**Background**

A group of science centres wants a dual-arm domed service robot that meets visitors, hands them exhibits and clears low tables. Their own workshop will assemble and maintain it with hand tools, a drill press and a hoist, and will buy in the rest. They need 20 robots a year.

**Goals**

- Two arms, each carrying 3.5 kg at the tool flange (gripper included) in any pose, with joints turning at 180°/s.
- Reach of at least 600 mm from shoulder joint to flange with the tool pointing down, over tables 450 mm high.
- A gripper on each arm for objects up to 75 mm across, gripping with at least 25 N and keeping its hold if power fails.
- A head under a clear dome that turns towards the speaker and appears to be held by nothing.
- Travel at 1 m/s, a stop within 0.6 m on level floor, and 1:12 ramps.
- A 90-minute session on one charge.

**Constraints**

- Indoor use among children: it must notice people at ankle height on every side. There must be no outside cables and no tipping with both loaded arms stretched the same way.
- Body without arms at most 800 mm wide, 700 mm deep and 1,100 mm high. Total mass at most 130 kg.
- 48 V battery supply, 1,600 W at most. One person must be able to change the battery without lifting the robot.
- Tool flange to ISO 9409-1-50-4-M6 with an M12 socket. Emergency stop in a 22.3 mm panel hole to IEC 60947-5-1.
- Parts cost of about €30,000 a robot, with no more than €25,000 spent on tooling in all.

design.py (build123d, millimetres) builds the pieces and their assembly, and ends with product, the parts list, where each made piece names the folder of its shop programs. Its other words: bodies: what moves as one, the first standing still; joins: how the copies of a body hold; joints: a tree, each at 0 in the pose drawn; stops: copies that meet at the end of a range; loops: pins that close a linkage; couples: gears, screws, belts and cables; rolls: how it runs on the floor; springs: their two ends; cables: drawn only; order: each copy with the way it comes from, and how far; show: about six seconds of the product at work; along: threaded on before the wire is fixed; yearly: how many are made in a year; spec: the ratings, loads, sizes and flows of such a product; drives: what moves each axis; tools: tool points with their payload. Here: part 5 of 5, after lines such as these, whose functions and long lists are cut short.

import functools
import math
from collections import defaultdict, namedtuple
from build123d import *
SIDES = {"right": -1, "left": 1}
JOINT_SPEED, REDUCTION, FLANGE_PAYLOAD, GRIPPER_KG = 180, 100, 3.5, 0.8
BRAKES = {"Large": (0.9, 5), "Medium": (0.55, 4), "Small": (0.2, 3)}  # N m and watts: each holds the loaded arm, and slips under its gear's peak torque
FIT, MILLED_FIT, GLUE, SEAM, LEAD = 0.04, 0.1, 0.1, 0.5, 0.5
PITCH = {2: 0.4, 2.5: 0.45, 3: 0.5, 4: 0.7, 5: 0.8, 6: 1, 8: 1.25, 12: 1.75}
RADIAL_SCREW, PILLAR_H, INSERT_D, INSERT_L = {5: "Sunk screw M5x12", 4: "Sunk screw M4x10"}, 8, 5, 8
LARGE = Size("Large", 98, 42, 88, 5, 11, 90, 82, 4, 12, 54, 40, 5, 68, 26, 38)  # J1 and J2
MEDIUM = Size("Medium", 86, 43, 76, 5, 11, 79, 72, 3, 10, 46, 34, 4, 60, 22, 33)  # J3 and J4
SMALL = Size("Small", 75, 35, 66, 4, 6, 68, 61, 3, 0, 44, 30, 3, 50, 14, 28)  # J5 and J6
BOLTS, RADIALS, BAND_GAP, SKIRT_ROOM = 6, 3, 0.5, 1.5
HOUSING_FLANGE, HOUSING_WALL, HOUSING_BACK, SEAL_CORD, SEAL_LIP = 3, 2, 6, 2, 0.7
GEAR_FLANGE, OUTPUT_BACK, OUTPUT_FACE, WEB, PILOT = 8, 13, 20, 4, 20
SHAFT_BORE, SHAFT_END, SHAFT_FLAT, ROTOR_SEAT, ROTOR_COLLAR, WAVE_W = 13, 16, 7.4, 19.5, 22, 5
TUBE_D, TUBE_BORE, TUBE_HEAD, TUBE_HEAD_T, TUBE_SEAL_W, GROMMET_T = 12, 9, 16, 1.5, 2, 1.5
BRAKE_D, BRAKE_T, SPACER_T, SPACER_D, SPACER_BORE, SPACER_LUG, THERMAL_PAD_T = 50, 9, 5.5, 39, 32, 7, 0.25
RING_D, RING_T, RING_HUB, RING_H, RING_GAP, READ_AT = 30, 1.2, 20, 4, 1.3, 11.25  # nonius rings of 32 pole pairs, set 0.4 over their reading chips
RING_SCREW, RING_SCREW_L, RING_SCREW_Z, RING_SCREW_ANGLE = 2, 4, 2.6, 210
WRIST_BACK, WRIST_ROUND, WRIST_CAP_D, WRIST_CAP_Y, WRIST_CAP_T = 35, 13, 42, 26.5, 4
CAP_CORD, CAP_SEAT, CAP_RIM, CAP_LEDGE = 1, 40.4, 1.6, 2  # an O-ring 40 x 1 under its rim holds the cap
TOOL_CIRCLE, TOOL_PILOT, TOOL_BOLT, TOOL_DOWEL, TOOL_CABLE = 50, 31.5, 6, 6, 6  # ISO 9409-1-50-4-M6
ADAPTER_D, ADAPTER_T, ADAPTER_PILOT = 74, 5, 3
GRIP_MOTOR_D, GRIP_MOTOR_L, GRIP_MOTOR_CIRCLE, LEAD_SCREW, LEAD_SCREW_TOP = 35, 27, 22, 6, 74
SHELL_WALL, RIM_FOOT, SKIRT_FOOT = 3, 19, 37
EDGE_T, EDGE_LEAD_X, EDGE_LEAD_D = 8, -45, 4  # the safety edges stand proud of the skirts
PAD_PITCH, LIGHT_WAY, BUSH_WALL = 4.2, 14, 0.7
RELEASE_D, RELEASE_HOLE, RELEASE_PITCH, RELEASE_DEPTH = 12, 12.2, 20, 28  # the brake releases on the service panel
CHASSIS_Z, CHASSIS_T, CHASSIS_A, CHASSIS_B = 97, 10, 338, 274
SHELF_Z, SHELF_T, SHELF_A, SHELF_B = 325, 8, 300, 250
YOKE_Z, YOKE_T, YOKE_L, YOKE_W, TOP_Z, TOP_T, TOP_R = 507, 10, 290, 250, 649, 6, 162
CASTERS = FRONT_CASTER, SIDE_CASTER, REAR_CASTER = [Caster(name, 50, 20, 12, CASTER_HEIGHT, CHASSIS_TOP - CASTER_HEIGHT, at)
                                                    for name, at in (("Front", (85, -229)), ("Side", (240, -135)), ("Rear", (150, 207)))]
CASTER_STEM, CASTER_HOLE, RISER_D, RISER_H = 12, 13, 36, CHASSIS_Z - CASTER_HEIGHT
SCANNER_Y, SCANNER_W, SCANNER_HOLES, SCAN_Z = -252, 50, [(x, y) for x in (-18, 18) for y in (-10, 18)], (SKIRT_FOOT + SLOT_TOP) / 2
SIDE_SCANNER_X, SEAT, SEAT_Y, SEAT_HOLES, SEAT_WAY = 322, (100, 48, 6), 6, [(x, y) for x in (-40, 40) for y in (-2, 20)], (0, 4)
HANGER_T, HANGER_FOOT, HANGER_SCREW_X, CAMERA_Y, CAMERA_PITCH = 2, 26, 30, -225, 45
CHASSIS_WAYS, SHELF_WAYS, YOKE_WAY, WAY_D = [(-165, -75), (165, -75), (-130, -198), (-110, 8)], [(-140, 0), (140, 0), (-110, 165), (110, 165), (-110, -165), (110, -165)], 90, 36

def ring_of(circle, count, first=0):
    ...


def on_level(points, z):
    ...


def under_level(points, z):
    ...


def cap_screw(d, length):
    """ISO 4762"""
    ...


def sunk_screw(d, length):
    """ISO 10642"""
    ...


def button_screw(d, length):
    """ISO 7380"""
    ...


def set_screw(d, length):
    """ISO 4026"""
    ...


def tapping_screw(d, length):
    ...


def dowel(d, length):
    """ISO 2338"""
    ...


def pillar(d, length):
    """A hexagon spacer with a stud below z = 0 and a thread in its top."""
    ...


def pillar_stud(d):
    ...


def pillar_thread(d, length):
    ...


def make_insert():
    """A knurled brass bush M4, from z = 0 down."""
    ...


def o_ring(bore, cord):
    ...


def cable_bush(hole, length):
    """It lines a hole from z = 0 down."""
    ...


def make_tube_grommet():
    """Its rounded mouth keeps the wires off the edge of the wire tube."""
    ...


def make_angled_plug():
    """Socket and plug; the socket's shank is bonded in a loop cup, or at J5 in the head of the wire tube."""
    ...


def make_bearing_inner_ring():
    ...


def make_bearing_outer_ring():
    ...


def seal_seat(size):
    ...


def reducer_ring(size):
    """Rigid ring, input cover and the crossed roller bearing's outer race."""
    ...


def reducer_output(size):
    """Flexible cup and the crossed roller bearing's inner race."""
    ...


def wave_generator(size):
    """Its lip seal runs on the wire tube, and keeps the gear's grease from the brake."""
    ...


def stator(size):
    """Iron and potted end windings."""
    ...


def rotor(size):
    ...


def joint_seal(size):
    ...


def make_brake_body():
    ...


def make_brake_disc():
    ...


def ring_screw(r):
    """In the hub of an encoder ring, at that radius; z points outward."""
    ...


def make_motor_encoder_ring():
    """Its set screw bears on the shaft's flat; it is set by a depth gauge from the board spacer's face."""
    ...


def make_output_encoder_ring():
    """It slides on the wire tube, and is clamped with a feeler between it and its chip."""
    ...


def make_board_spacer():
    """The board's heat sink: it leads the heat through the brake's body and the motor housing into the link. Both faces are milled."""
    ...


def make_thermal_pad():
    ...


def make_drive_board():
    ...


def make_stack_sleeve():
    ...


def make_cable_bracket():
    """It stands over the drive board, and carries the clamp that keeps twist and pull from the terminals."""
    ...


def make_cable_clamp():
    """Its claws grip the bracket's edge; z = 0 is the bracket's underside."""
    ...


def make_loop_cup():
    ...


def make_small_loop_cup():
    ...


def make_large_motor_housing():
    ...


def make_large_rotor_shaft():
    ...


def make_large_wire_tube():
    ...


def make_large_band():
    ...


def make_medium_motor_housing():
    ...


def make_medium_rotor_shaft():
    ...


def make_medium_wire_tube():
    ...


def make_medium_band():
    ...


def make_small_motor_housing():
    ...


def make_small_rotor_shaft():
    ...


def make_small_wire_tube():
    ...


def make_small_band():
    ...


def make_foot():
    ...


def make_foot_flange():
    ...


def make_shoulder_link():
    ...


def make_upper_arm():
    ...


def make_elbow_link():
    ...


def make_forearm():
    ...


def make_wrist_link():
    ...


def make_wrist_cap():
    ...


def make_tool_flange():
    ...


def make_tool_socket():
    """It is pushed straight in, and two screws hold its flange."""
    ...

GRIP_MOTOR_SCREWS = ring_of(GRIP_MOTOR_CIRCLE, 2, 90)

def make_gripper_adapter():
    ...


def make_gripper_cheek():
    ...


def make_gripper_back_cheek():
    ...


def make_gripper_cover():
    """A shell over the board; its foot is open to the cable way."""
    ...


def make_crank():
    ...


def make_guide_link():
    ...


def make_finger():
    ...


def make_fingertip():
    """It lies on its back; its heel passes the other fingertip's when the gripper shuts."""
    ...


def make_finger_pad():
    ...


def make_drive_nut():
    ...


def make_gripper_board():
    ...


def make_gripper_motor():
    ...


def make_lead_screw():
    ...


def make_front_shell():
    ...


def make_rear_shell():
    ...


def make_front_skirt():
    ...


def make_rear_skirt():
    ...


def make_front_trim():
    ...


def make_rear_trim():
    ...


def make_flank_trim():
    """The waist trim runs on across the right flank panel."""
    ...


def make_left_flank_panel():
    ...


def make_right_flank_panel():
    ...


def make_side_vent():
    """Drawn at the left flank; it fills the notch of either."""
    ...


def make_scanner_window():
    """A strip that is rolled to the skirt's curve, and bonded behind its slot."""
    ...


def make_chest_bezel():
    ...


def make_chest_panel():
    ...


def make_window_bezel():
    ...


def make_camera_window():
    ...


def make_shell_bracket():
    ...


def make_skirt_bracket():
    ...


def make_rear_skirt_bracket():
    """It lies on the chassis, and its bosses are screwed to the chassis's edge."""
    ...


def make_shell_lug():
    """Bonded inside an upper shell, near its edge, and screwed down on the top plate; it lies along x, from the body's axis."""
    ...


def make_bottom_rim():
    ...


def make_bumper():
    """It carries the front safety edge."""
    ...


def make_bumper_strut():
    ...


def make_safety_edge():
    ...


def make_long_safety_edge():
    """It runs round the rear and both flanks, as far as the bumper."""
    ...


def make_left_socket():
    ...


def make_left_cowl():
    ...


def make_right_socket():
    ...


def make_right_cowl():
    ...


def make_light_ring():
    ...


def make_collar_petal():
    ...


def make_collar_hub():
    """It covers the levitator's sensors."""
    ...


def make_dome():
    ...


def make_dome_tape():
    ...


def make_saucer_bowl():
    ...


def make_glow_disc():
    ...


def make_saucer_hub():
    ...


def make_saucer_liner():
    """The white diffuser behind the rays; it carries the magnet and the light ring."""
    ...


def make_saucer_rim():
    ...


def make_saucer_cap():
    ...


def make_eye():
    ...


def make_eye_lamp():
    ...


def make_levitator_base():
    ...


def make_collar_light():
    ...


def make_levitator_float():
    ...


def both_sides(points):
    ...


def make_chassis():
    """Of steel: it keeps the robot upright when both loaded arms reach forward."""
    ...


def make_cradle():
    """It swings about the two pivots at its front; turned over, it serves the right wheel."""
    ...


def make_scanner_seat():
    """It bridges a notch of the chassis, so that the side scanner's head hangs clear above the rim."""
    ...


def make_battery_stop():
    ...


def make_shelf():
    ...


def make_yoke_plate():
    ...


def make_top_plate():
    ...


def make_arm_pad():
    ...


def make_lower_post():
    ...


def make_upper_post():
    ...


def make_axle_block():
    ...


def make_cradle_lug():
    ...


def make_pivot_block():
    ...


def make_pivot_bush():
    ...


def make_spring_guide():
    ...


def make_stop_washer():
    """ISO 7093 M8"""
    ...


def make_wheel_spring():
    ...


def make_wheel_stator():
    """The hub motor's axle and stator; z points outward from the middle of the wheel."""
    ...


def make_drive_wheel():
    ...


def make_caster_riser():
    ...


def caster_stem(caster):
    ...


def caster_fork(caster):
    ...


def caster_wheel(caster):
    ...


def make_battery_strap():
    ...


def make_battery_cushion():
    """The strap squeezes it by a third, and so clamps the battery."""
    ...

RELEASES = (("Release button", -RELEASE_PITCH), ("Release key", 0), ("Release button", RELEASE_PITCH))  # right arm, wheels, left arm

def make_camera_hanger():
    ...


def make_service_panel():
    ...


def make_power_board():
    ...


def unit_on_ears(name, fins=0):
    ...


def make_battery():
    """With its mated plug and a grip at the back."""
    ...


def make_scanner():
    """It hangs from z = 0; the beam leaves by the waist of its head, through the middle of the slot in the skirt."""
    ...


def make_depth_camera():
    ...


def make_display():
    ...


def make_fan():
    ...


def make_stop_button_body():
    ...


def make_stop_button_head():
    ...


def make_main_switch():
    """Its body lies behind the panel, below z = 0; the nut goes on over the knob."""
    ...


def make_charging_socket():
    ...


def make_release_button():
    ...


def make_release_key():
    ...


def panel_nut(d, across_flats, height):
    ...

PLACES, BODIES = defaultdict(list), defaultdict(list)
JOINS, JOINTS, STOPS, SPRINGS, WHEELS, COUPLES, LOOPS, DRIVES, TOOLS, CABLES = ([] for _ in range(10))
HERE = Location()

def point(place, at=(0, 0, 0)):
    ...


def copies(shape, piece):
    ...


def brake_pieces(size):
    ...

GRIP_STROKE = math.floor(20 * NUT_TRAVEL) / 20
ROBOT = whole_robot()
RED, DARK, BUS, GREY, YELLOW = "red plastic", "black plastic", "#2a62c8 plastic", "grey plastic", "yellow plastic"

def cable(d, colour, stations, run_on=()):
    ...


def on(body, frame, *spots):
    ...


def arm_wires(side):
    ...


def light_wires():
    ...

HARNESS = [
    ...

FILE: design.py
    (3, DARK, [(-205, -55, 370), (-205, -55, 432), (-92, -30, 432), (-92, 98, 432), (23, 98, 432), (23, 98, 388)]),  # logic converter to release supply
    *((3, GREY, [(x, 195, 393), (x, 179, 393), (x, 179, 422), (38 + x / 4, 108, 422), (38 + x / 4, 108, 388)]) for _, x in RELEASES),  # release supply to each release, and back
    (3, GREY, [(53, 104, 388), (53, 104, 498), (53, -22, 498), (50, -40, 484), (50, -40, 468)]),  # release supply to right controller
    (3, GREY, [(68, 108, 388), (68, 108, 484), (67, 40, 484), (67, 40, 468)]),  # release supply to left controller
    (3, GREY, [(64, 99, 388), (64, 99, 402), (94, 76, 402), (94, -7, 402), (127, -7, 402), (127, -7, 230), (44, -170, 230), (44, -170, 144)]),  # release supply to wheel drive
    (4, RED, [(42, -98, 398), (42, -98, 416), (42, -130, 416), (170, -130, 412), (170, 0, 412), (220, 0, 412), (220, 0, 372)]),  # second contactor to brake chopper
    (4, DARK, [(208, 5, 372), (208, 5, 395), (140, 5, 395), (140, 5, 262), (60, 26, 262), (-18, 26, 262), (-18, 20, 142)]),  # brake chopper to negative bar
    (7, DARK, [(-60, -75, 158), (-60, -75, 292), (-60, 8, 292), (-138, 8, 292), (-138, 8, 495), (-75, 8, 495), (-75, -40, 495), (-75, -40, 468)]),  # right arm converter to its controller
    (7, DARK, [(60, -75, 158), (60, -75, 301), (60, 2, 301), (131, 2, 301), (131, 2, 495), (75, 40, 495), (75, 40, 468)]),  # left arm converter to its controller
    (5, DARK, [(-190, -55, 370), (-190, -55, 405), (-90, -55, 405), (-90, -55, 370), (-90, 150, 370), (-50, 150, 370), (-50, 150, 351)]),  # logic converter to power board
    (4, DARK, [(-30, 150, 351), (-30, 150, 410), (-90, 150, 410), (-90, -160, 410), (-50, -160, 410), (-50, -160, 392)]),  # power board to computer
    (3, DARK, [(-10, 150, 351), (-10, 150, 480), (-60, 150, 480), (-60, -40, 480), (-60, -40, 468)]),  # power board to right controller
    (3, DARK, [(10, 150, 351), (10, 150, 480), (60, 150, 480), (60, 40, 480), (60, 40, 468)]),  # power board to left controller
    (3, DARK, [(30, 150, 351), (30, 150, 370), (65, 150, 370), (65, 150, 560), (65, 90, 560), (35, 90, 560), (35, 90, 548)]),  # power board to network switch
    (3, DARK, [(50, 150, 351), (50, 150, 365), (90, 150, 365), (90, 60, 365), (90, 60, 450), (180, 60, 450), (180, 60, 438)]),  # power board to safety relay
    (3, DARK, [(-50, 180, 351), (-50, 180, 365), (-155, 180, 365), (-155, 180, 345), (-155, 55, 345), (-165, 55, 345)]),  # power board to fan
    (3, DARK, [(-30, 180, 351), (-30, 180, 365), (-30, 155, 365), (-110, 155, 365), (-110, 155, 320), (-110, 130, 320), (-160, 130, 320), (-160, -192, 320), (-130, -192, 290), (-130, -192, 88), (-10, -192, 88), (-10, -227, 88)]),  # power board to front scanner
    (3, DARK, [(18, -227, 84), (18, -200, 84), (55, -200, 84), (55, 200, 84), (18, 200, 84), (18, 227, 84)]),  # front to rear scanner, supply
    (3, DARK, [(-10, 180, 351), (-10, 180, 590), (-30, 180, 590), (-30, 30, 590), (0, 30, 590), (0, 30, 607)]),  # power board to levitator
    (4, YELLOW, [(293, -10, 225), (275, -10, 225), (275, -10, 315), (145, -10, 315), (145, -10, 455), (145, 60, 455), (230, 60, 455), (230, 60, 438)]),  # stop button to safety relay
    (3, YELLOW, [(215, 60, 438), (215, 60, 450), (215, 28, 450), (195, 28, 450), (195, 28, 410), (225, 28, 410), (225, -70, 410), (225, -70, 398)]),  # safety relay to first contactor, coil and mirror contact
    (3, YELLOW, [(222, 60, 438), (222, 60, 462), (150, 60, 462), (150, -55, 462), (92, -55, 462), (92, -98, 462), (34, -98, 462), (34, -98, 398)]),  # safety relay to second contactor, coil and mirror contact
    (3, YELLOW, [(188, 60, 438), (188, 60, 458), (188, -62, 458), (96, -62, 458), (96, -110, 458), (-60, -110, 458), (-60, -98, 368)]),  # safety relay to precharge relay
    (3, YELLOW, [(174, 60, 438), (174, 60, 449), (160, 135, 446), (-30, 135, 446), (-30, 104, 446), (-30, 104, 368)]),  # charge relay's pilot contact to safety relay
    (3, YELLOW, [(0, 195, 390), (0, 172, 390), (80, 172, 385), (80, 172, 460), (150, 125, 460), (181, 66, 460), (181, 66, 438)]),  # release key's break contact to safety relay
    (3, YELLOW, [(205, 60, 438), (205, 60, 450), (205, 92, 450), (205, 92, 340), (146, 92, 340), (146, 10, 340), (146, 10, 312), (35, 10, 312), (35, -170, 312), (35, -170, 144)]),  # safety relay to wheel drive, safe torque off
    (4, YELLOW, [(-20, -227, 80), (-20, -202, 80), (-136, -202, 80), (-136, -202, 280), (-136, -20, 280), (152, -20, 280), (152, 0, 345), (152, 0, 470), (200, 55, 470), (200, 55, 438)]),  # front scanner's field outputs and safety edge to safety relay
    (4, YELLOW, [(-20, 227, 80), (-20, 195, 80), (-52, 195, 80), (-52, 16, 80), (-104, 16, 80), (-104, 16, 280), (104, 165, 280), (104, 165, 470), (210, 65, 470), (210, 65, 438)]),  # rear scanner's field outputs and safety edge to safety relay
    (4, YELLOW, [(318, 0, 107), (318, 0, 196), (138, 12, 196), (138, 12, 478), (184, 54, 478), (184, 54, 438)]),  # left scanner's field outputs and supply to safety relay
    (4, YELLOW, [(-318, 0, 107), (-318, 0, 196), (-185, 30, 196), (-185, 30, 312), (116, 158, 312), (116, 158, 480), (226, 66, 480), (226, 66, 438)]),  # right scanner's field outputs and supply to safety relay
    (3, YELLOW, [(EDGE_LEAD_X, -286.5, 28), (EDGE_LEAD_X, -262, 28), (-35, -262, 80), (-25, -262, 80)]),  # front safety edge to the scanner's plug
    (3, YELLOW, [(-EDGE_LEAD_X, 286.5, 28), (-EDGE_LEAD_X, 262, 28), (35, 262, 80), (25, 262, 80)]),  # rear safety edge to the scanner's plug
    (3, YELLOW, [(195, 60, 438), (195, 60, 450), (195, 130, 450), (45, 130, 450), (45, 130, 480), (45, 40, 480), (45, 40, 468)]),  # safety relay to left controller, stop signal; folded arms are reported back
    (3, YELLOW, [(-45, 40, 468), (-45, 40, 480), (-45, -40, 480), (-45, -40, 468)]),  # left controller to right controller, stop signal; folded arms are reported back
    (4, BUS, [(-35, -160, 392), (-35, -160, 410), (-35, -130, 410), (-35, -130, 565), (-35, 90, 565), (-35, 90, 548)]),  # computer to network switch
    (4, BUS, [(-20, 90, 548), (-20, 90, 565), (-20, 25, 565), (30, 25, 565), (30, 25, 485), (30, -40, 485), (30, -40, 468)]),  # network switch to right controller
    (4, BUS, [(-5, 90, 548), (-5, 90, 565), (30, 90, 565), (30, 40, 565), (0, 40, 565), (0, 40, 485), (-30, 40, 485), (-30, 40, 468)]),  # network switch to left controller
    (3, BUS, [(-20, -160, 392), (-20, -160, 415), (-112, -160, 415), (-112, -160, 300), (-123, -197, 270), (-123, -197, 93), (10, -197, 93), (10, -227, 93)]),  # computer to front scanner
    (3, BUS, [(25, 90, 548), (25, 90, 570), (25, 160, 570), (-108, 176, 500), (-108, 176, 284), (-116, 18, 284), (-116, 18, 88), (-62, 18, 88), (-62, 203, 88), (-10, 203, 88), (-10, 227, 88)]),  # network switch to rear scanner
    (3, BUS, [(-10, -160, 392), (-10, -160, 420), (-20, -135, 440), (-20, -135, 590), (0, -30, 590), (0, -30, 607)]),  # computer to levitator, yaw
    (3, BUS, [(50, -160, 392), (50, -160, 405), (100, -160, 405), (100, -160, 160), (20, -170, 160), (20, -170, 144)]),  # computer to wheel drive
    (3, GREY, [(35, -160, 392), (35, -160, 410), (110, -160, 410), (110, -160, 290), (110, -235, 290), (45, -235, 290)]),  # computer to depth camera
    (3, GREY, [(0, -160, 392), (0, -160, 405), (0, -190, 405), (0, -190, 535), (0, -202, 535)]),  # computer to display
    (3, GREY, [(15, -160, 392), (15, -160, 405), (15, -130, 405), (15, -130, 565), (15, -85, 565), (15, -85, 552)]),  # computer to speaker
]
for side_name in SIDES:
    arm_wires(side_name)
for side_name, sign in SIDES.items():  # each wheel's motor, encoder and brake
    cable(6, GREY, on(f"{side_name} cradle", HERE, (192 * sign, 0, 85), (161 * sign, 0, 85))
          + on("frame", HERE, (161 * sign, -75, 80), (161 * sign, -75, 170), (161 * sign, -135, 170), (54 * sign, -170, 170), (54 * sign, -170, 144)))
light_wires()
for cable_d, cable_colour, cable_corners in HARNESS:
    cable(cable_d, cable_colour, on("frame", HERE, *cable_corners))


# ================================================================ what each piece is
def made(material, finish, *names):
    return {name: {"folder": name.lower().replace(" ", "_"), "material": material, "finish": finish} for name in names}


def bought(name, grams, finish="steel", threads=(), **more):
    return {"bought": name, "grams": grams, "finish": finish, **({"threads": list(threads)} if threads else {}), **more}


def thread(place, d, length, male=False, pitch=None):
    """A thread that goes down from a place."""
    return {"male": male, "d": d, "pitch": pitch or PITCH[d], "from": point(place), "to": point(place, (0, 0, -length))}


def fasteners():
    """The screws of the reducers are of class 12.9; all screws in the arms and the running gear go in with medium thread locker."""
    standards = {"Cap screw": "ISO4762", "Sunk screw": "ISO10642", "Button screw": "ISO7380", "Set screw": "ISO4026", "Tapping screw": "TAPPING", "Pin": "ISO2338"}
    sized, bright = {name: name.rpartition(" ") for name in PLACES}, ("Button screw M3x16", *RADIAL_SCREW.values())
    return {name: {"bought": f"{standards[kind]} {size}", **({"finish": "zinc steel"} if name in bright else {})} for name, (kind, _, size) in sized.items() if kind in standards}


def encoder_piece(bore, seat, grams):
    return bought(f"{ENCODER_RING}, {bore} mm bore, hub with set screw", grams, "black", [thread(ring_screw(RING_HUB / 2), RING_SCREW, RING_HUB / 2 - seat)])


def release_piece(name, finish):
    return bought(name, 12, finish, [thread(Pos(0, 0, -2), RELEASE_D, 8, male=True, pitch=0.75)])


def pillar_piece(d, length, grams):
    return bought(f"hexagon spacer M{d} x {length}, male-female", grams, threads=[thread(HERE, d, pillar_stud(d), male=True), thread(Pos(0, 0, length), d, pillar_thread(d, length))])


def joint_parts(size, gear_size, watts, torque, gear_grams, motor_grams):
    gear = f"strain wave reducer size {gear_size}, {REDUCTION}:1, hollow, with crossed roller bearing and lip seal"
    (body, disc), (holding, brake_watts) = brake_pieces(size), BRAKES[size.name]
    brake = f"spring-applied brake {BRAKE_D} mm, 24 V {brake_watts} W, {holding} N m"
    motor = f"frameless servo motor {size.stator} x {size.stack}, 24 V {watts} W, {torque} N m continuous"
    holes = [thread(place, size.out_bolt, OUTPUT_FACE - OUTPUT_BACK) for place in on_level(ring_of(size.out_circle, BOLTS), OUTPUT_FACE)]
    return {f"{size.name} reducer ring": bought(gear, gear_grams[0]), f"{size.name} reducer output": bought(gear, gear_grams[1], threads=holes),
            f"{size.name} wave generator": bought(gear, gear_grams[2]),
            f"{size.name} stator": bought(motor, motor_grams[0], "copper"), f"{size.name} rotor": bought(motor, motor_grams[1]),
            body: bought(brake, 90), disc: bought(brake, 17),
            f"{size.name} joint seal": {"bought": f"ORING {seal_seat(size):g}x{SEAL_CORD}"}}


def caster_parts(caster, name, grams):
    name, stem = f"{name}, {caster.d} mm, M{CASTER_STEM} x {caster.stem} stem", thread(Pos(0, 0, caster.stem), CASTER_STEM, caster.stem, male=True)
    return {f"{caster.name} caster stem": bought(name, grams[0], threads=[stem]), f"{caster.name} caster fork": bought(name, grams[1]),
            f"{caster.name} caster wheel": bought(name, grams[2], "grey rubber")}


def bush_piece(hole, length, grams):
    return bought(f"nylon cable bush {hole} x {length}", grams, "white plastic", material="PA6")


WHITE, BLACK, GLOW_BLUE, ALLOY = "#e4e4e4 paint", "#1c1c1e paint", "#6cc8f5 plastic", "aluminium 6061-T6"
HUB_MOTOR = "geared hub servo motor 170 mm, 48 V 250 W, with encoder and brake"
STOP_BUTTON, ENCODER_RING = "emergency stop button 22 mm, latching, 2 NC", "magnetic encoder ring 30 mm, two nonius tracks, 32 pole pairs"
GRIP_MOTOR = "brushless servo motor 35 mm, 24 V 20 W, with encoder and M6 lead screw"
LEVITATOR = "magnetic levitation module 196 mm, 24 V 15 W, 1 kg at 49 mm, with yaw drive and angle sensor on USB, and 24 V 3 W wireless power"
PIECES = {
    **made("ABS", WHITE, "Front shell", "Rear shell", "Front skirt", "Rear skirt", "Bottom rim"),
    **made("ABS", BLACK, "Bumper"),
    **made("PA12", WHITE, "Chest bezel", "Window bezel", "Gripper cover"),
    **made("PA12", "white plastic", "Shell bracket", "Skirt bracket", "Rear skirt bracket", "Shell lug", "Saucer liner", "Loop cup", "Small loop cup"),
    **made("PA12", BLACK, "Left flank panel", "Right flank panel", "Side vent", "Saucer rim"),
    **made("PA12", "#7c8088 paint", "Saucer bowl", "Collar petal"),
    **made("PA12", "#b9b9b9 paint", "Saucer cap"),
    **made("resin", GLOW_BLUE, "Left socket", "Right socket", "Glow disc"),
    **made("resin", "#9dbcd8 plastic", "Collar hub", "Saucer hub"),
    **made("acrylic", "#3f97ff plastic", "Eye"),
    **made("resin", "clear", "Left cowl", "Right cowl"),
    **made("acrylic", "clear", "Dome"),
    **made("acrylic", "#1c1c1e plastic", "Chest panel", "Camera window", "Scanner window"),  # smoked: they look black, but pass light and infrared
    **made("aluminium A356", WHITE, "Shoulder link", "Upper arm", "Elbow link", "Forearm", "Wrist link"),
    **made(ALLOY, "aluminium", "Foot", "Foot flange", "Tool flange", "Large motor housing", "Medium motor housing", "Small motor housing"),
    **made("case-hardening steel 16MnCr5", "steel", "Large wire tube", "Medium wire tube", "Small wire tube"),
    **made("aluminium 7075-T6", "aluminium", "Large band", "Medium band", "Small band"),
    **made("stainless steel 303", "stainless steel", "Large rotor shaft", "Medium rotor shaft", "Small rotor shaft"),
    **made("acetal (POM)", "#e4e4e4 plastic", "Wrist cap"),
    **made(ALLOY, "aluminium", "Board spacer"),
    **made(ALLOY, WHITE, "Gripper cheek", "Gripper back cheek"),
    **made(ALLOY, "black aluminium", "Gripper adapter"),
    **made("aluminium 7075-T6", "#4a4a4c aluminium", "Crank", "Guide link", "Finger"),
    **made("aluminium 7075-T6", "#8a8a8c aluminium", "Fingertip"),
    **made("rubber NBR", "black rubber", "Finger pad"),
    **made("brass C360", "brass", "Drive nut"),
    **made("mild steel S235", "zinc steel", "Chassis", "Cradle", "Bumper strut"),
    **made("stainless steel 303", "stainless steel", "Spring guide"),
    **made("spring steel", "steel", "Wheel spring"),
    **made(ALLOY, "aluminium", "Shelf", "Yoke plate", "Top plate", "Arm pad", "Axle block", "Caster riser", "Cradle lug", "Pivot block", "Battery stop", "Scanner seat"),
    **made("aluminium 6063-T6", "aluminium", "Lower post", "Upper post"),
    **made("aluminium 5052-H32", "aluminium", "Battery strap", "Camera hanger", "Service panel", "Cable bracket"),
    **made("FR4", "green", "Drive board", "Gripper board", "Power board"),
    **made("FR4", "white", "Light ring"),
    **joint_parts(LARGE, 20, 270, 0.86, (510, 150, 70), (410, 136)),

    **joint_parts(MEDIUM, 17, 160, 0.51, (390, 110, 50), (270, 75)),
    **joint_parts(SMALL, "17, flat", 70, 0.22, (215, 76, 34), (120, 24)),
    "Bearing inner ring": {"bought": "BEARING 6803"},
    "Bearing outer ring": {"bought": "BEARING 6803"},
    "Motor encoder ring": encoder_piece(SHAFT_END, SHAFT_FLAT + FIT, 7),
    "Output encoder ring": encoder_piece(TUBE_D, TUBE_D / 2, 9),
    "Stack sleeve": bought("steel spacer sleeve 5 x 2.7 x 6", 0.7),
    "Cable clamp": bought("edge clip with steel claws and cushioned cable clamp, for 1.5 mm sheet", 0.6, "black plastic", material="PA6"),
    "Thermal pad": bought("die-cut thermal pad, glass-reinforced, insulating, 0.25 mm", 0.3, "#c98a8a plastic"),
    "Tube grommet": bought("nylon grommet 9 x 5, with rounded mouth", 0.2, "white plastic", material="PA6"),
    "Angled plug": bought("keyed latching angled plug and socket 18 mm, 2 x 30 A and 4 signal contacts", 5, "yellow plastic"),
    "Tool socket": bought("M12 flange socket, 12 poles, 24 V 3 A on two contacts a pole", 22),
    "Gripper motor": bought(GRIP_MOTOR, 85, "black", [thread(place, 3, 6) for place in under_level(GRIP_MOTOR_SCREWS, 0)]),
    "Lead screw": bought(GRIP_MOTOR, 30, threads=[thread(Pos(0, 0, LEAD_SCREW_TOP - ADAPTER_T), LEAD_SCREW, LEAD_SCREW_TOP - ADAPTER_T - GRIP_MOTOR_L, male=True)]),
    "Front trim": bought("EPDM edge trim 4.5 mm, 0.95 m", 28, "black rubber", material="rubber EPDM"),
    "Rear trim": bought("EPDM edge trim 4.5 mm, 0.85 m", 25, "black rubber", material="rubber EPDM"),
    "Flank trim": bought("EPDM edge trim 4.5 mm, 70 mm", 2, "black rubber", material="rubber EPDM"),
    "Stop button body": bought(STOP_BUTTON, 45, "#d0103a plastic", [thread(Pos(0, 0, -2), 22, 16, male=True, pitch=1)]),
    "Stop button head": bought(STOP_BUTTON, 10, "#d0103a plastic"),
    "Main switch": bought("rotary main switch 22 mm, 60 V DC 40 A", 130, "black plastic", [thread(Pos(0, 0, 9), 22, 9, male=True, pitch=1)]),
    "Charging socket": bought("charging socket 22 mm, 60 V DC 10 A, with pilot contact", 30, "black plastic", [thread(Pos(0, 0, -2), 22, 12, male=True, pitch=1)]),
    "Panel nut": bought("panel nut M22 x 1", 6, "black plastic", [thread(Pos(0, 0, 5), 22, 5, pitch=1)]),
    "Release button": release_piece("guarded push button 12 mm, momentary, two poles, 24 V DC 2 A", "yellow plastic"),
    "Release key": release_piece("key switch 12 mm, latching, one make and one break contact, 24 V DC 2 A", "steel"),
    "Release nut": bought("panel nut M12 x 0.75", 1, threads=[thread(Pos(0, 0, 3), RELEASE_D, 3, pitch=0.75)]),
    "Collar light": bought("self-adhesive blue LED strip 8 mm, 0.62 m, 24 V 2 W", 12, GLOW_BLUE),
    "Eye lamp": {"bought": "LED 5", "finish": "blue plastic"},
    "Levitator base": bought(LEVITATOR, 2950, "black plastic"),
    "Levitator float": bought(LEVITATOR, 380),
    "Wheel stator": bought(HUB_MOTOR, 1900),
    "Drive wheel": bought(HUB_MOTOR, 2100, "black rubber"),
    **caster_parts(FRONT_CASTER, "swivel caster for 80 kg", (92, 140, 55)),
    **caster_parts(SIDE_CASTER, "swivel caster for 80 kg", (92, 140, 55)),
    **caster_parts(REAR_CASTER, "swivel caster for 80 kg", (92, 140, 55)),
    "Pivot bush": bought("PTFE-lined plain bush 10 x 12 x 20", 5, "bronze"),
    "Stop washer": bought("large washer ISO 7093 M8", 6.2),
    "Battery cushion": bought("self-adhesive EPDM foam strip 30 x 6, 300 mm", 9, "black rubber", material="foam"),
    "Safety edge": bought("self-adhesive pressure-sensitive safety edge 18 x 8, 0.57 m, 24 V, four wires", 70, "black rubber", material="rubber EPDM"),
    "Long safety edge": bought("self-adhesive pressure-sensitive safety edge 18 x 8, 1.48 m, 24 V, four wires", 180, "black rubber", material="rubber EPDM"),
    "Insert": {"bought": f"INSERT M4x{INSERT_L}"},
    "Cap seal": {"bought": f"ORING {WRIST_CAP_D - 2 * CAP_CORD}x{CAP_CORD}"},
    "Dome tape": bought("self-adhesive EPDM foam tape 6 x 2, 1.17 m", 2, "black rubber", material="foam"),
    "Battery": bought("LiFePO4 battery 48 V 30 Ah, with protection board, thermistor, 40 A fuse and touch-proof latching plug", 14500, "#27405e plastic"),
    "Scanner": bought("laser scanner 270 degrees, 24 V 4 W, with protective field outputs and an input for a safety edge", 130, "black plastic", [thread(place, 3, 8) for place in on_level(SCANNER_HOLES, 0)]),
    "Depth camera": bought("stereo depth camera 90 x 25 x 25, USB 5 V 3 W", 75, "aluminium", [thread(place, 3, 5) for place in under_level(both_sides([(CAMERA_PITCH / 2, 0)]), 0)]),
    "Display": bought("display 7 inch, USB 5 V 3 W", 180, "black plastic"),
    "Fan": bought("fan 80 mm, 24 V 2 W", 85, "black plastic"),
    "Wheel drive": bought("two-axis servo drive 48 V 2 x 15 A, with brake outputs, 24 V brake release input and safe torque off", 450, "black aluminium"),
    "Arm converter": bought("bidirectional DC converter 48 V to 24 V 25 A, current-limited, trips on a short circuit", 750, "aluminium"),
    "Fuse block": bought("fuse block 58 V with negative bar, two banks: 40 and 5 A; 20, 15 and 15 A", 120, "black plastic"),
    "Arm controller": bought("arm control computer 24 V 20 W, with joint bus", 1600, "#c8c8c8 paint"),
    "Computer": bought("embedded computer 24 V 45 W, with wireless network and inertial sensor", 700, "black aluminium"),
    "Logic converter": bought("DC converter 48 V to 24 V 8 A", 220, "aluminium"),
    "Safety relay": bought("configurable safety relay 24 V, eight two-channel inputs, with contactor monitoring, delayed outputs and sensor supply", 300, "yellow plastic"),
    "Release supply": bought("isolated 24 V 2 A standby supply with its own protected cell, charger and fuses, 7 Wh", 250, "black plastic"),
    "Contactor": bought("DC contactor 60 V 50 A, coil 24 V, with mirror contact", 190, "black plastic"),
    "Precharge relay": bought("precharge relay 60 V, coil 24 V, with 22 ohm 25 W resistor", 80, "aluminium"),
    "Charge relay": bought("charge relay 60 V with 10 A fuse, closed by the charger's pilot contact", 80, "black plastic"),
    "Brake chopper": bought("brake chopper 56 V 100 W, with resistor and 5 A fuse", 120, "aluminium"),
    "Speaker": bought("speaker with microphone, USB 5 V 3 W", 90, "black plastic"),
    "Network switch": bought("network switch, 5 ports, 24 V 3 W", 160, "#27405e paint"),
    "Gripper cable bush": bush_piece(TOOL_CABLE, ADAPTER_T, 0.1),
    "Collar cable bush": bush_piece(LIGHT_WAY, TOP_T, 0.2),
    "Scanner cable bush": bush_piece(LIGHT_WAY, SEAT[2], 0.2),
    "Chassis cable bush": bush_piece(WAY_D, CHASSIS_T, 0.8),
    "Shelf cable bush": bush_piece(WAY_D, SHELF_T, 0.7),
    "Yoke cable bush": bush_piece(YOKE_WAY, YOKE_T, 2),
    "Pillar M3x8": pillar_piece(3, PILLAR_H, 1.5),
    "Pillar M5x60": pillar_piece(5, CHASSIS_Z - SKIRT_FOOT, 30),
    **fasteners(),
}

if __name__ == "__main__":
    assembly = Compound(children=[
        *copies(make_front_shell(), "Front shell"),  # Front shell
        *copies(make_rear_shell(), "Rear shell"),  # Rear shell
        *copies(make_front_skirt(), "Front skirt"),  # Front skirt
        *copies(make_rear_skirt(), "Rear skirt"),  # Rear skirt
        *copies(make_front_trim(), "Front trim"),  # Front trim
        *copies(make_rear_trim(), "Rear trim"),  # Rear trim
        *copies(make_flank_trim(), "Flank trim"),  # Flank trim
        *copies(make_left_flank_panel(), "Left flank panel"),  # Left flank panel
        *copies(make_right_flank_panel(), "Right flank panel"),  # Right flank panel
        *copies(make_side_vent(), "Side vent"),  # Side vent
        *copies(make_scanner_window(), "Scanner window"),  # Scanner window
        *copies(make_chest_bezel(), "Chest bezel"),  # Chest bezel
        *copies(make_chest_panel(), "Chest panel"),  # Chest panel
        *copies(make_window_bezel(), "Window bezel"),  # Window bezel
        *copies(make_camera_window(), "Camera window"),  # Camera window
        *copies(make_bottom_rim(), "Bottom rim"),  # Bottom rim
        *copies(make_bumper(), "Bumper"),  # Bumper
        *copies(make_bumper_strut(), "Bumper strut"),  # Bumper strut
        *copies(make_safety_edge(), "Safety edge"),  # Safety edge
        *copies(make_long_safety_edge(), "Long safety edge"),  # Long safety edge
        *copies(make_left_socket(), "Left socket"),  # Left socket
        *copies(make_right_socket(), "Right socket"),  # Right socket
        *copies(make_left_cowl(), "Left cowl"),  # Left cowl
        *copies(make_right_cowl(), "Right cowl"),  # Right cowl
        *copies(make_stop_button_body(), "Stop button body"),  # Stop button body
        *copies(make_stop_button_head(), "Stop button head"),  # Stop button head
        *copies(make_shell_bracket(), "Shell bracket"),  # Shell bracket
        *copies(make_skirt_bracket(), "Skirt bracket"),  # Skirt bracket
        *copies(make_rear_skirt_bracket(), "Rear skirt bracket"),  # Rear skirt bracket
        *copies(make_shell_lug(), "Shell lug"),  # Shell lug
        *copies(make_light_ring(), "Light ring"),  # Light ring
        *copies(make_collar_light(), "Collar light"),  # Collar light
        *copies(make_collar_petal(), "Collar petal"),  # Collar petal
        *copies(make_collar_hub(), "Collar hub"),  # Collar hub
        *copies(make_dome(), "Dome"),  # Dome
        *copies(make_saucer_bowl(), "Saucer bowl"),  # Saucer bowl
        *copies(make_saucer_liner(), "Saucer liner"),  # Saucer liner
        *copies(make_saucer_rim(), "Saucer rim"),  # Saucer rim
        *copies(make_saucer_cap(), "Saucer cap"),  # Saucer cap
        *copies(make_glow_disc(), "Glow disc"),  # Glow disc
        *copies(make_saucer_hub(), "Saucer hub"),  # Saucer hub
        *copies(make_eye(), "Eye"),  # Eye
        *copies(make_eye_lamp(), "Eye lamp"),  # Eye lamp
        *copies(make_levitator_base(), "Levitator base"),  # Levitator base
        *copies(make_levitator_float(), "Levitator float"),  # Levitator float
        *copies(make_foot(), "Foot"),  # Foot
        *copies(make_shoulder_link(), "Shoulder link"),  # Shoulder link
        *copies(make_upper_arm(), "Upper arm"),  # Upper arm
        *copies(make_elbow_link(), "Elbow link"),  # Elbow link
        *copies(make_forearm(), "Forearm"),  # Forearm
        *copies(make_wrist_link(), "Wrist link"),  # Wrist link
        *copies(make_wrist_cap(), "Wrist cap"),  # Wrist cap
        *copies(make_large_band(), "Large band"),  # Large band
        *copies(make_medium_band(), "Medium band"),  # Medium band
        *copies(make_small_band(), "Small band"),  # Small band
        *copies(make_tool_flange(), "Tool flange"),  # Tool flange
        *copies(make_tool_socket(), "Tool socket"),  # Tool socket
        *copies(make_foot_flange(), "Foot flange"),  # Foot flange
        *copies(make_dome_tape(), "Dome tape"),  # Dome tape
        *copies(make_insert(), "Insert"),  # Insert
        *copies(o_ring(CAP_SEAT, CAP_CORD), "Cap seal"),  # Cap seal
        *copies(cable_bush(WAY_D, CHASSIS_T), "Chassis cable bush"),  # Chassis cable bush
        *copies(cable_bush(WAY_D, SHELF_T), "Shelf cable bush"),  # Shelf cable bush
        *copies(cable_bush(YOKE_WAY, YOKE_T), "Yoke cable bush"),  # Yoke cable bush
        *copies(cable_bush(TOOL_CABLE, ADAPTER_T), "Gripper cable bush"),  # Gripper cable bush
        *copies(cable_bush(LIGHT_WAY, TOP_T), "Collar cable bush"),  # Collar cable bush
        *copies(cable_bush(LIGHT_WAY, SEAT[2]), "Scanner cable bush"),  # Scanner cable bush
        *copies(make_large_motor_housing(), "Large motor housing"),  # Large motor housing
        *copies(make_large_rotor_shaft(), "Large rotor shaft"),  # Large rotor shaft
        *copies(make_large_wire_tube(), "Large wire tube"),  # Large wire tube
        *copies(reducer_ring(LARGE), "Large reducer ring"),  # Large reducer ring
        *copies(reducer_output(LARGE), "Large reducer output"),  # Large reducer output
        *copies(wave_generator(LARGE), "Large wave generator"),  # Large wave generator
        *copies(stator(LARGE), "Large stator"),  # Large stator
        *copies(rotor(LARGE), "Large rotor"),  # Large rotor
        *copies(joint_seal(LARGE), "Large joint seal"),  # Large joint seal
        *copies(make_medium_motor_housing(), "Medium motor housing"),  # Medium motor housing
        *copies(make_medium_rotor_shaft(), "Medium rotor shaft"),  # Medium rotor shaft
        *copies(make_medium_wire_tube(), "Medium wire tube"),  # Medium wire tube
        *copies(reducer_ring(MEDIUM), "Medium reducer ring"),  # Medium reducer ring
        *copies(reducer_output(MEDIUM), "Medium reducer output"),  # Medium reducer output
        *copies(wave_generator(MEDIUM), "Medium wave generator"),  # Medium wave generator
        *copies(stator(MEDIUM), "Medium stator"),  # Medium stator
        *copies(rotor(MEDIUM), "Medium rotor"),  # Medium rotor
        *copies(joint_seal(MEDIUM), "Medium joint seal"),  # Medium joint seal
        *copies(make_small_motor_housing(), "Small motor housing"),  # Small motor housing
        *copies(make_small_rotor_shaft(), "Small rotor shaft"),  # Small rotor shaft
        *copies(make_small_wire_tube(), "Small wire tube"),  # Small wire tube
        *copies(reducer_ring(SMALL), "Small reducer ring"),  # Small reducer ring
        *copies(reducer_output(SMALL), "Small reducer output"),  # Small reducer output
        *copies(wave_generator(SMALL), "Small wave generator"),  # Small wave generator
        *copies(stator(SMALL), "Small stator"),  # Small stator
        *copies(rotor(SMALL), "Small rotor"),  # Small rotor
        *copies(joint_seal(SMALL), "Small joint seal"),  # Small joint seal
        *copies(make_bearing_inner_ring(), "Bearing inner ring"),  # Bearing inner ring
        *copies(make_bearing_outer_ring(), "Bearing outer ring"),  # Bearing outer ring
        *copies(make_brake_body(), "Brake body"),  # Brake body
        *copies(make_brake_disc(), "Brake disc"),  # Brake disc
        *copies(make_brake_body(), "Medium brake body"),  # Medium brake body
        *copies(make_brake_disc(), "Medium brake disc"),  # Medium brake disc
        *copies(make_brake_body(), "Small brake body"),  # Small brake body
        *copies(make_brake_disc(), "Small brake disc"),  # Small brake disc
        *copies(make_motor_encoder_ring(), "Motor encoder ring"),  # Motor encoder ring
        *copies(make_output_encoder_ring(), "Output encoder ring"),  # Output encoder ring
        *copies(make_board_spacer(), "Board spacer"),  # Board spacer
        *copies(make_thermal_pad(), "Thermal pad"),  # Thermal pad
        *copies(make_tube_grommet(), "Tube grommet"),  # Tube grommet
        *copies(make_angled_plug(), "Angled plug"),  # Angled plug
        *copies(make_drive_board(), "Drive board"),  # Drive board
        *copies(make_stack_sleeve(), "Stack sleeve"),  # Stack sleeve
        *copies(make_cable_bracket(), "Cable bracket"),  # Cable bracket
        *copies(make_cable_clamp(), "Cable clamp"),  # Cable clamp
        *copies(make_loop_cup(), "Loop cup"),  # Loop cup
        *copies(make_small_loop_cup(), "Small loop cup"),  # Small loop cup
        *copies(make_gripper_adapter(), "Gripper adapter"),  # Gripper adapter
        *copies(make_gripper_cheek(), "Gripper cheek"),  # Gripper cheek
        *copies(make_gripper_back_cheek(), "Gripper back cheek"),  # Gripper back cheek
        *copies(make_gripper_cover(), "Gripper cover"),  # Gripper cover
        *copies(make_crank(), "Crank"),  # Crank
        *copies(make_guide_link(), "Guide link"),  # Guide link
        *copies(make_finger(), "Finger"),  # Finger
        *copies(make_fingertip(), "Fingertip"),  # Fingertip
        *copies(make_finger_pad(), "Finger pad"),  # Finger pad
        *copies(make_drive_nut(), "Drive nut"),  # Drive nut
        *copies(make_gripper_board(), "Gripper board"),  # Gripper board
        *copies(make_gripper_motor(), "Gripper motor"),  # Gripper motor
        *copies(make_lead_screw(), "Lead screw"),  # Lead screw
        *copies(make_chassis(), "Chassis"),  # Chassis
        *copies(make_shelf(), "Shelf"),  # Shelf
        *copies(make_yoke_plate(), "Yoke plate"),  # Yoke plate
        *copies(make_top_plate(), "Top plate"),  # Top plate
        *copies(make_arm_pad(), "Arm pad"),  # Arm pad
        *copies(make_lower_post(), "Lower post"),  # Lower post
        *copies(make_upper_post(), "Upper post"),  # Upper post
        *copies(make_axle_block(), "Axle block"),  # Axle block
        *copies(make_cradle(), "Cradle"),  # Cradle
        *copies(make_cradle_lug(), "Cradle lug"),  # Cradle lug
        *copies(make_pivot_block(), "Pivot block"),  # Pivot block
        *copies(make_pivot_bush(), "Pivot bush"),  # Pivot bush
        *copies(make_spring_guide(), "Spring guide"),  # Spring guide
        *copies(make_wheel_spring(), "Wheel spring"),  # Wheel spring
        *copies(make_stop_washer(), "Stop washer"),  # Stop washer
        *copies(make_wheel_stator(), "Wheel stator"),  # Wheel stator
        *copies(make_drive_wheel(), "Drive wheel"),  # Drive wheel
        *copies(make_caster_riser(), "Caster riser"),  # Caster riser
        *copies(make_battery_strap(), "Battery strap"),  # Battery strap
        *copies(make_battery_cushion(), "Battery cushion"),  # Battery cushion
        *copies(make_battery_stop(), "Battery stop"),  # Battery stop
        *copies(make_camera_hanger(), "Camera hanger"),  # Camera hanger
        *copies(make_service_panel(), "Service panel"),  # Service panel
        *copies(make_power_board(), "Power board"),  # Power board
        *copies(make_battery(), "Battery"),  # Battery
        *copies(make_scanner(), "Scanner"),  # Scanner
        *copies(make_scanner_seat(), "Scanner seat"),  # Scanner seat
        *copies(make_depth_camera(), "Depth camera"),  # Depth camera
        *copies(make_display(), "Display"),  # Display
        *copies(make_fan(), "Fan"),  # Fan
        *copies(make_main_switch(), "Main switch"),  # Main switch
        *copies(make_charging_socket(), "Charging socket"),  # Charging socket
        *copies(panel_nut(22, 27, 5), "Panel nut"),  # Panel nut
        *copies(make_release_button(), "Release button"),  # Release button
        *copies(make_release_key(), "Release key"),  # Release key
        *copies(panel_nut(RELEASE_D, 14, 3), "Release nut"),  # Release nut
        *copies(caster_stem(FRONT_CASTER), "Front caster stem"),  # Front caster stem
        *copies(caster_fork(FRONT_CASTER), "Front caster fork"),  # Front caster fork
        *copies(caster_wheel(FRONT_CASTER), "Front caster wheel"),  # Front caster wheel
        *copies(caster_stem(SIDE_CASTER), "Side caster stem"),  # Side caster stem
        *copies(caster_fork(SIDE_CASTER), "Side caster fork"),  # Side caster fork
        *copies(caster_wheel(SIDE_CASTER), "Side caster wheel"),  # Side caster wheel
        *copies(caster_stem(REAR_CASTER), "Rear caster stem"),  # Rear caster stem
        *copies(caster_fork(REAR_CASTER), "Rear caster fork"),  # Rear caster fork
        *copies(caster_wheel(REAR_CASTER), "Rear caster wheel"),  # Rear caster wheel
        *copies(unit_on_ears("Wheel drive", fins=7), "Wheel drive"),  # Wheel drive
        *copies(unit_on_ears("Arm converter", fins=6), "Arm converter"),  # Arm converter
        *copies(unit_on_ears("Fuse block"), "Fuse block"),  # Fuse block
        *copies(unit_on_ears("Arm controller"), "Arm controller"),  # Arm controller
        *copies(unit_on_ears("Computer", fins=8), "Computer"),  # Computer
        *copies(unit_on_ears("Logic converter"), "Logic converter"),  # Logic converter
        *copies(unit_on_ears("Safety relay"), "Safety relay"),  # Safety relay
        *copies(unit_on_ears("Contactor"), "Contactor"),  # Contactor
        *copies(unit_on_ears("Precharge relay"), "Precharge relay"),  # Precharge relay
        *copies(unit_on_ears("Charge relay"), "Charge relay"),  # Charge relay
        *copies(unit_on_ears("Release supply"), "Release supply"),  # Release supply
        *copies(unit_on_ears("Brake chopper"), "Brake chopper"),  # Brake chopper
        *copies(unit_on_ears("Speaker"), "Speaker"),  # Speaker
        *copies(unit_on_ears("Network switch"), "Network switch"),  # Network switch
        *copies(button_screw(3, 16), "Button screw M3x16"),  # Button screw M3x16
        *copies(button_screw(4, 10), "Button screw M4x10"),  # Button screw M4x10
        *copies(button_screw(4, 25), "Button screw M4x25"),  # Button screw M4x25
        *copies(cap_screw(2.5, 6), "Cap screw M2.5x6"),  # Cap screw M2.5x6
        *copies(cap_screw(2.5, 8), "Cap screw M2.5x8"),  # Cap screw M2.5x8
        *copies(cap_screw(2.5, 30), "Cap screw M2.5x30"),  # Cap screw M2.5x30
        *copies(cap_screw(3, 6), "Cap screw M3x6"),  # Cap screw M3x6
        *copies(cap_screw(3, 10), "Cap screw M3x10"),  # Cap screw M3x10
        *copies(cap_screw(3, 16), "Cap screw M3x16"),  # Cap screw M3x16
        *copies(cap_screw(4, 8), "Cap screw M4x8"),  # Cap screw M4x8
        *copies(cap_screw(4, 10), "Cap screw M4x10"),  # Cap screw M4x10
        *copies(cap_screw(4, 12), "Cap screw M4x12"),  # Cap screw M4x12
        *copies(cap_screw(4, 16), "Cap screw M4x16"),  # Cap screw M4x16
        *copies(cap_screw(4, 30), "Cap screw M4x30"),  # Cap screw M4x30
        *copies(cap_screw(5, 10), "Cap screw M5x10"),  # Cap screw M5x10
        *copies(cap_screw(5, 25), "Cap screw M5x25"),  # Cap screw M5x25
        *copies(cap_screw(6, 12), "Cap screw M6x12"),  # Cap screw M6x12
        *copies(cap_screw(6, 20), "Cap screw M6x20"),  # Cap screw M6x20
        *copies(cap_screw(8, 25), "Cap screw M8x25"),  # Cap screw M8x25
        *copies(cap_screw(8, 60), "Cap screw M8x60"),  # Cap screw M8x60
        *copies(pillar(3, 8), "Pillar M3x8"),  # Pillar M3x8
        *copies(pillar(5, 60), "Pillar M5x60"),  # Pillar M5x60
        *copies(dowel(3, 10), "Pin 3x10"),  # Pin 3x10
        *copies(dowel(3, 12), "Pin 3x12"),  # Pin 3x12
        *copies(dowel(4, 10), "Pin 4x10"),  # Pin 4x10
        *copies(dowel(4, 12), "Pin 4x12"),  # Pin 4x12
        *copies(dowel(4, 16), "Pin 4x16"),  # Pin 4x16
        *copies(dowel(4, 28), "Pin 4x28"),  # Pin 4x28
        *copies(dowel(4, 35), "Pin 4x35"),  # Pin 4x35
        *copies(dowel(5, 10), "Pin 5x10"),  # Pin 5x10
        *copies(dowel(5, 16), "Pin 5x16"),  # Pin 5x16
        *copies(dowel(6, 10), "Pin 6x10"),  # Pin 6x10
        *copies(dowel(6, 12), "Pin 6x12"),  # Pin 6x12
        *copies(dowel(10, 40), "Pin 10x40"),  # Pin 10x40
        *copies(set_screw(2, 4), "Set screw M2x4"),  # Set screw M2x4
        *copies(set_screw(8, 8), "Set screw M8x8"),  # Set screw M8x8
        *copies(sunk_screw(3, 12), "Sunk screw M3x12"),  # Sunk screw M3x12
        *copies(sunk_screw(3, 16), "Sunk screw M3x16"),  # Sunk screw M3x16
        *copies(sunk_screw(4, 10), "Sunk screw M4x10"),  # Sunk screw M4x10
        *copies(sunk_screw(5, 12), "Sunk screw M5x12"),  # Sunk screw M5x12
        *copies(sunk_screw(5, 25), "Sunk screw M5x25"),  # Sunk screw M5x25
        *copies(sunk_screw(6, 12), "Sunk screw M6x12"),  # Sunk screw M6x12
        *copies(sunk_screw(6, 20), "Sunk screw M6x20"),  # Sunk screw M6x20
        *copies(sunk_screw(6, 30), "Sunk screw M6x30"),  # Sunk screw M6x30
        *copies(sunk_screw(8, 20), "Sunk screw M8x20"),  # Sunk screw M8x20
        *copies(tapping_screw(3, 8), "Tapping screw 3x8"),  # Tapping screw 3x8
    ])


def arms_to(right, left):
    return {f"{side} J{k}": angle for side, angles in zip(SIDES, (right, left)) for k, angle in enumerate(angles, 1)}


# Supply rails
#   48 V, 40 A: battery, main switch, first bank of fuses. Through two contactors in series (40 A fuse): the brake chopper, and the second bank with the wheel drive (20 A)
#     and two arm converters (15 A each). The precharge relay fills their capacitors before the second contactor closes.
#     Braking current flows back through the converters to the battery, or, once the contactors are open, through the chopper to the negative bar.
#   48 V, 10 A: charging socket, charge relay with its fuse, battery. The socket is dead until the charger's pilot closes the relay, and the pilot bars the drives.
#   24 V, 25 A for each arm: arm converter, arm controller, then from drive board to drive board as far as J6. An arm takes 200 W in use, and its controller holds it to 500 W.
#     All of this trunk (2.5 mm2 in PTFE, 30 A plugs, the boards' copper) bears the converter's limit. Each drive board takes its own current through a 15 A fuse.
#   24 V, 3 A: the fused outlet of the J6 board feeds the gripper board (0.35 mm2, 3 A plugs, 2.2 A at the peak) and the tool socket.
#   24 V, 8 A: logic converter (5 A fuse, ahead of the contactors), power board; from there, each on a fuse of its own: computer, both arm controllers,
#     network switch, safety relay with the side scanners, fan, the front and rear scanner, levitator, the shoulders' two light rings and the collar's strip.
#   24 V, 2 A, isolated: the release supply, which the logic converter keeps charged. It works with the contactors open, the main switch off or the battery flat.
#   5 V: the computer's USB ports feed depth camera, display and speaker.
#   The levitator's wireless power feeds the head's light ring, and that the eye lamp.
# Drivers and inputs
#   Each joint's motor (12.5 A rated and 21 A peak on J1 and J2, leads of 1.5 mm2), brake and two encoders: the drive board behind it, on the arm's RS-485 bus; the tool socket shares that bus.
#     Two transistors in series switch the brake, each from a pin of its own; the board tries each of them alone at every start.
#   Brake release: while an arm's button on the service panel is held, the release supply feeds that arm's six brakes (1 A) by the bus cable's second pair, past the transistors.
#     The arm is then carried by hand. The second pole of each button cuts the other lead.
#     The key frees both wheel brakes, so that the robot can be pushed; its break contact bars the drives for as long as it is turned.
#   Each gripper motor and its encoder: the gripper board. Each wheel's motor, brake and encoder: the wheel drive, by one hybrid cable.
#   The head's yaw and its angle sensor: the levitator's own controller, by USB from the computer.
#   The stop button, the four scanners, whose fields close all round, the safety edges, the charger's pilot and the release key: the safety relay. It has the drives stop, then drops both contactors
#     and takes the wheel drive's torque off; all brakes close. It resets only if both mirror contacts report open.
#     It gives the wheel drive its torque only while both arm controllers report their arms folded.
# The wires end in ring lugs or plugs on each drive board, and are clamped on the bracket over it. Beyond the wire tube they lie in a coil of four turns,
#   which winds up or opens by one as the joint turns; J5 turns too little to need one. Crimped contacts pass the tubes and the gripper's bush before their housing goes on.
product = {
    "name": "Dual-arm domed service robot",
    "yearly": 20,
    "pieces": PIECES,
    "bodies": dict(BODIES),
    "joins": JOINS,
    "joints": JOINTS,
    "stops": STOPS,
    "springs": SPRINGS,
    "couples": COUPLES,
    "loops": LOOPS,
    "drives": DRIVES,
    "tools": TOOLS,
    "rolls": {"along": [0, -1, 0], "wheels": WHEELS},
    "cables": CABLES,
    "order": ROBOT.groups + ROBOT.steps,
    "show": [
        {"move": {"roll": 300}, "seconds": 1},  # the wheels turn only with both arms folded
        {"move": {**arms_to((12, -8, -13, -44, -16, 56), (-9, -8, -11, 33, -16, -42)), "head": 30}, "light": True, "seconds": 1},
        {"move": {**arms_to((10, 5, -20, 95, -30, -75), (-5, -5, -30, 70, 30, -80)), "head": 0}, "seconds": 2},
        {"move": {f"{side} grip": -GRIP_STROKE for side in SIDES}, "seconds": 1},
        {"move": {**arms_to((55, -15, -25, 130, -40, -170), (-35, -25, -35, 20, 40, 20)), "head": -40}, "seconds": 2}],
    "spec": {"grams": 105000, "volts": 48, "watts": 1600},
}
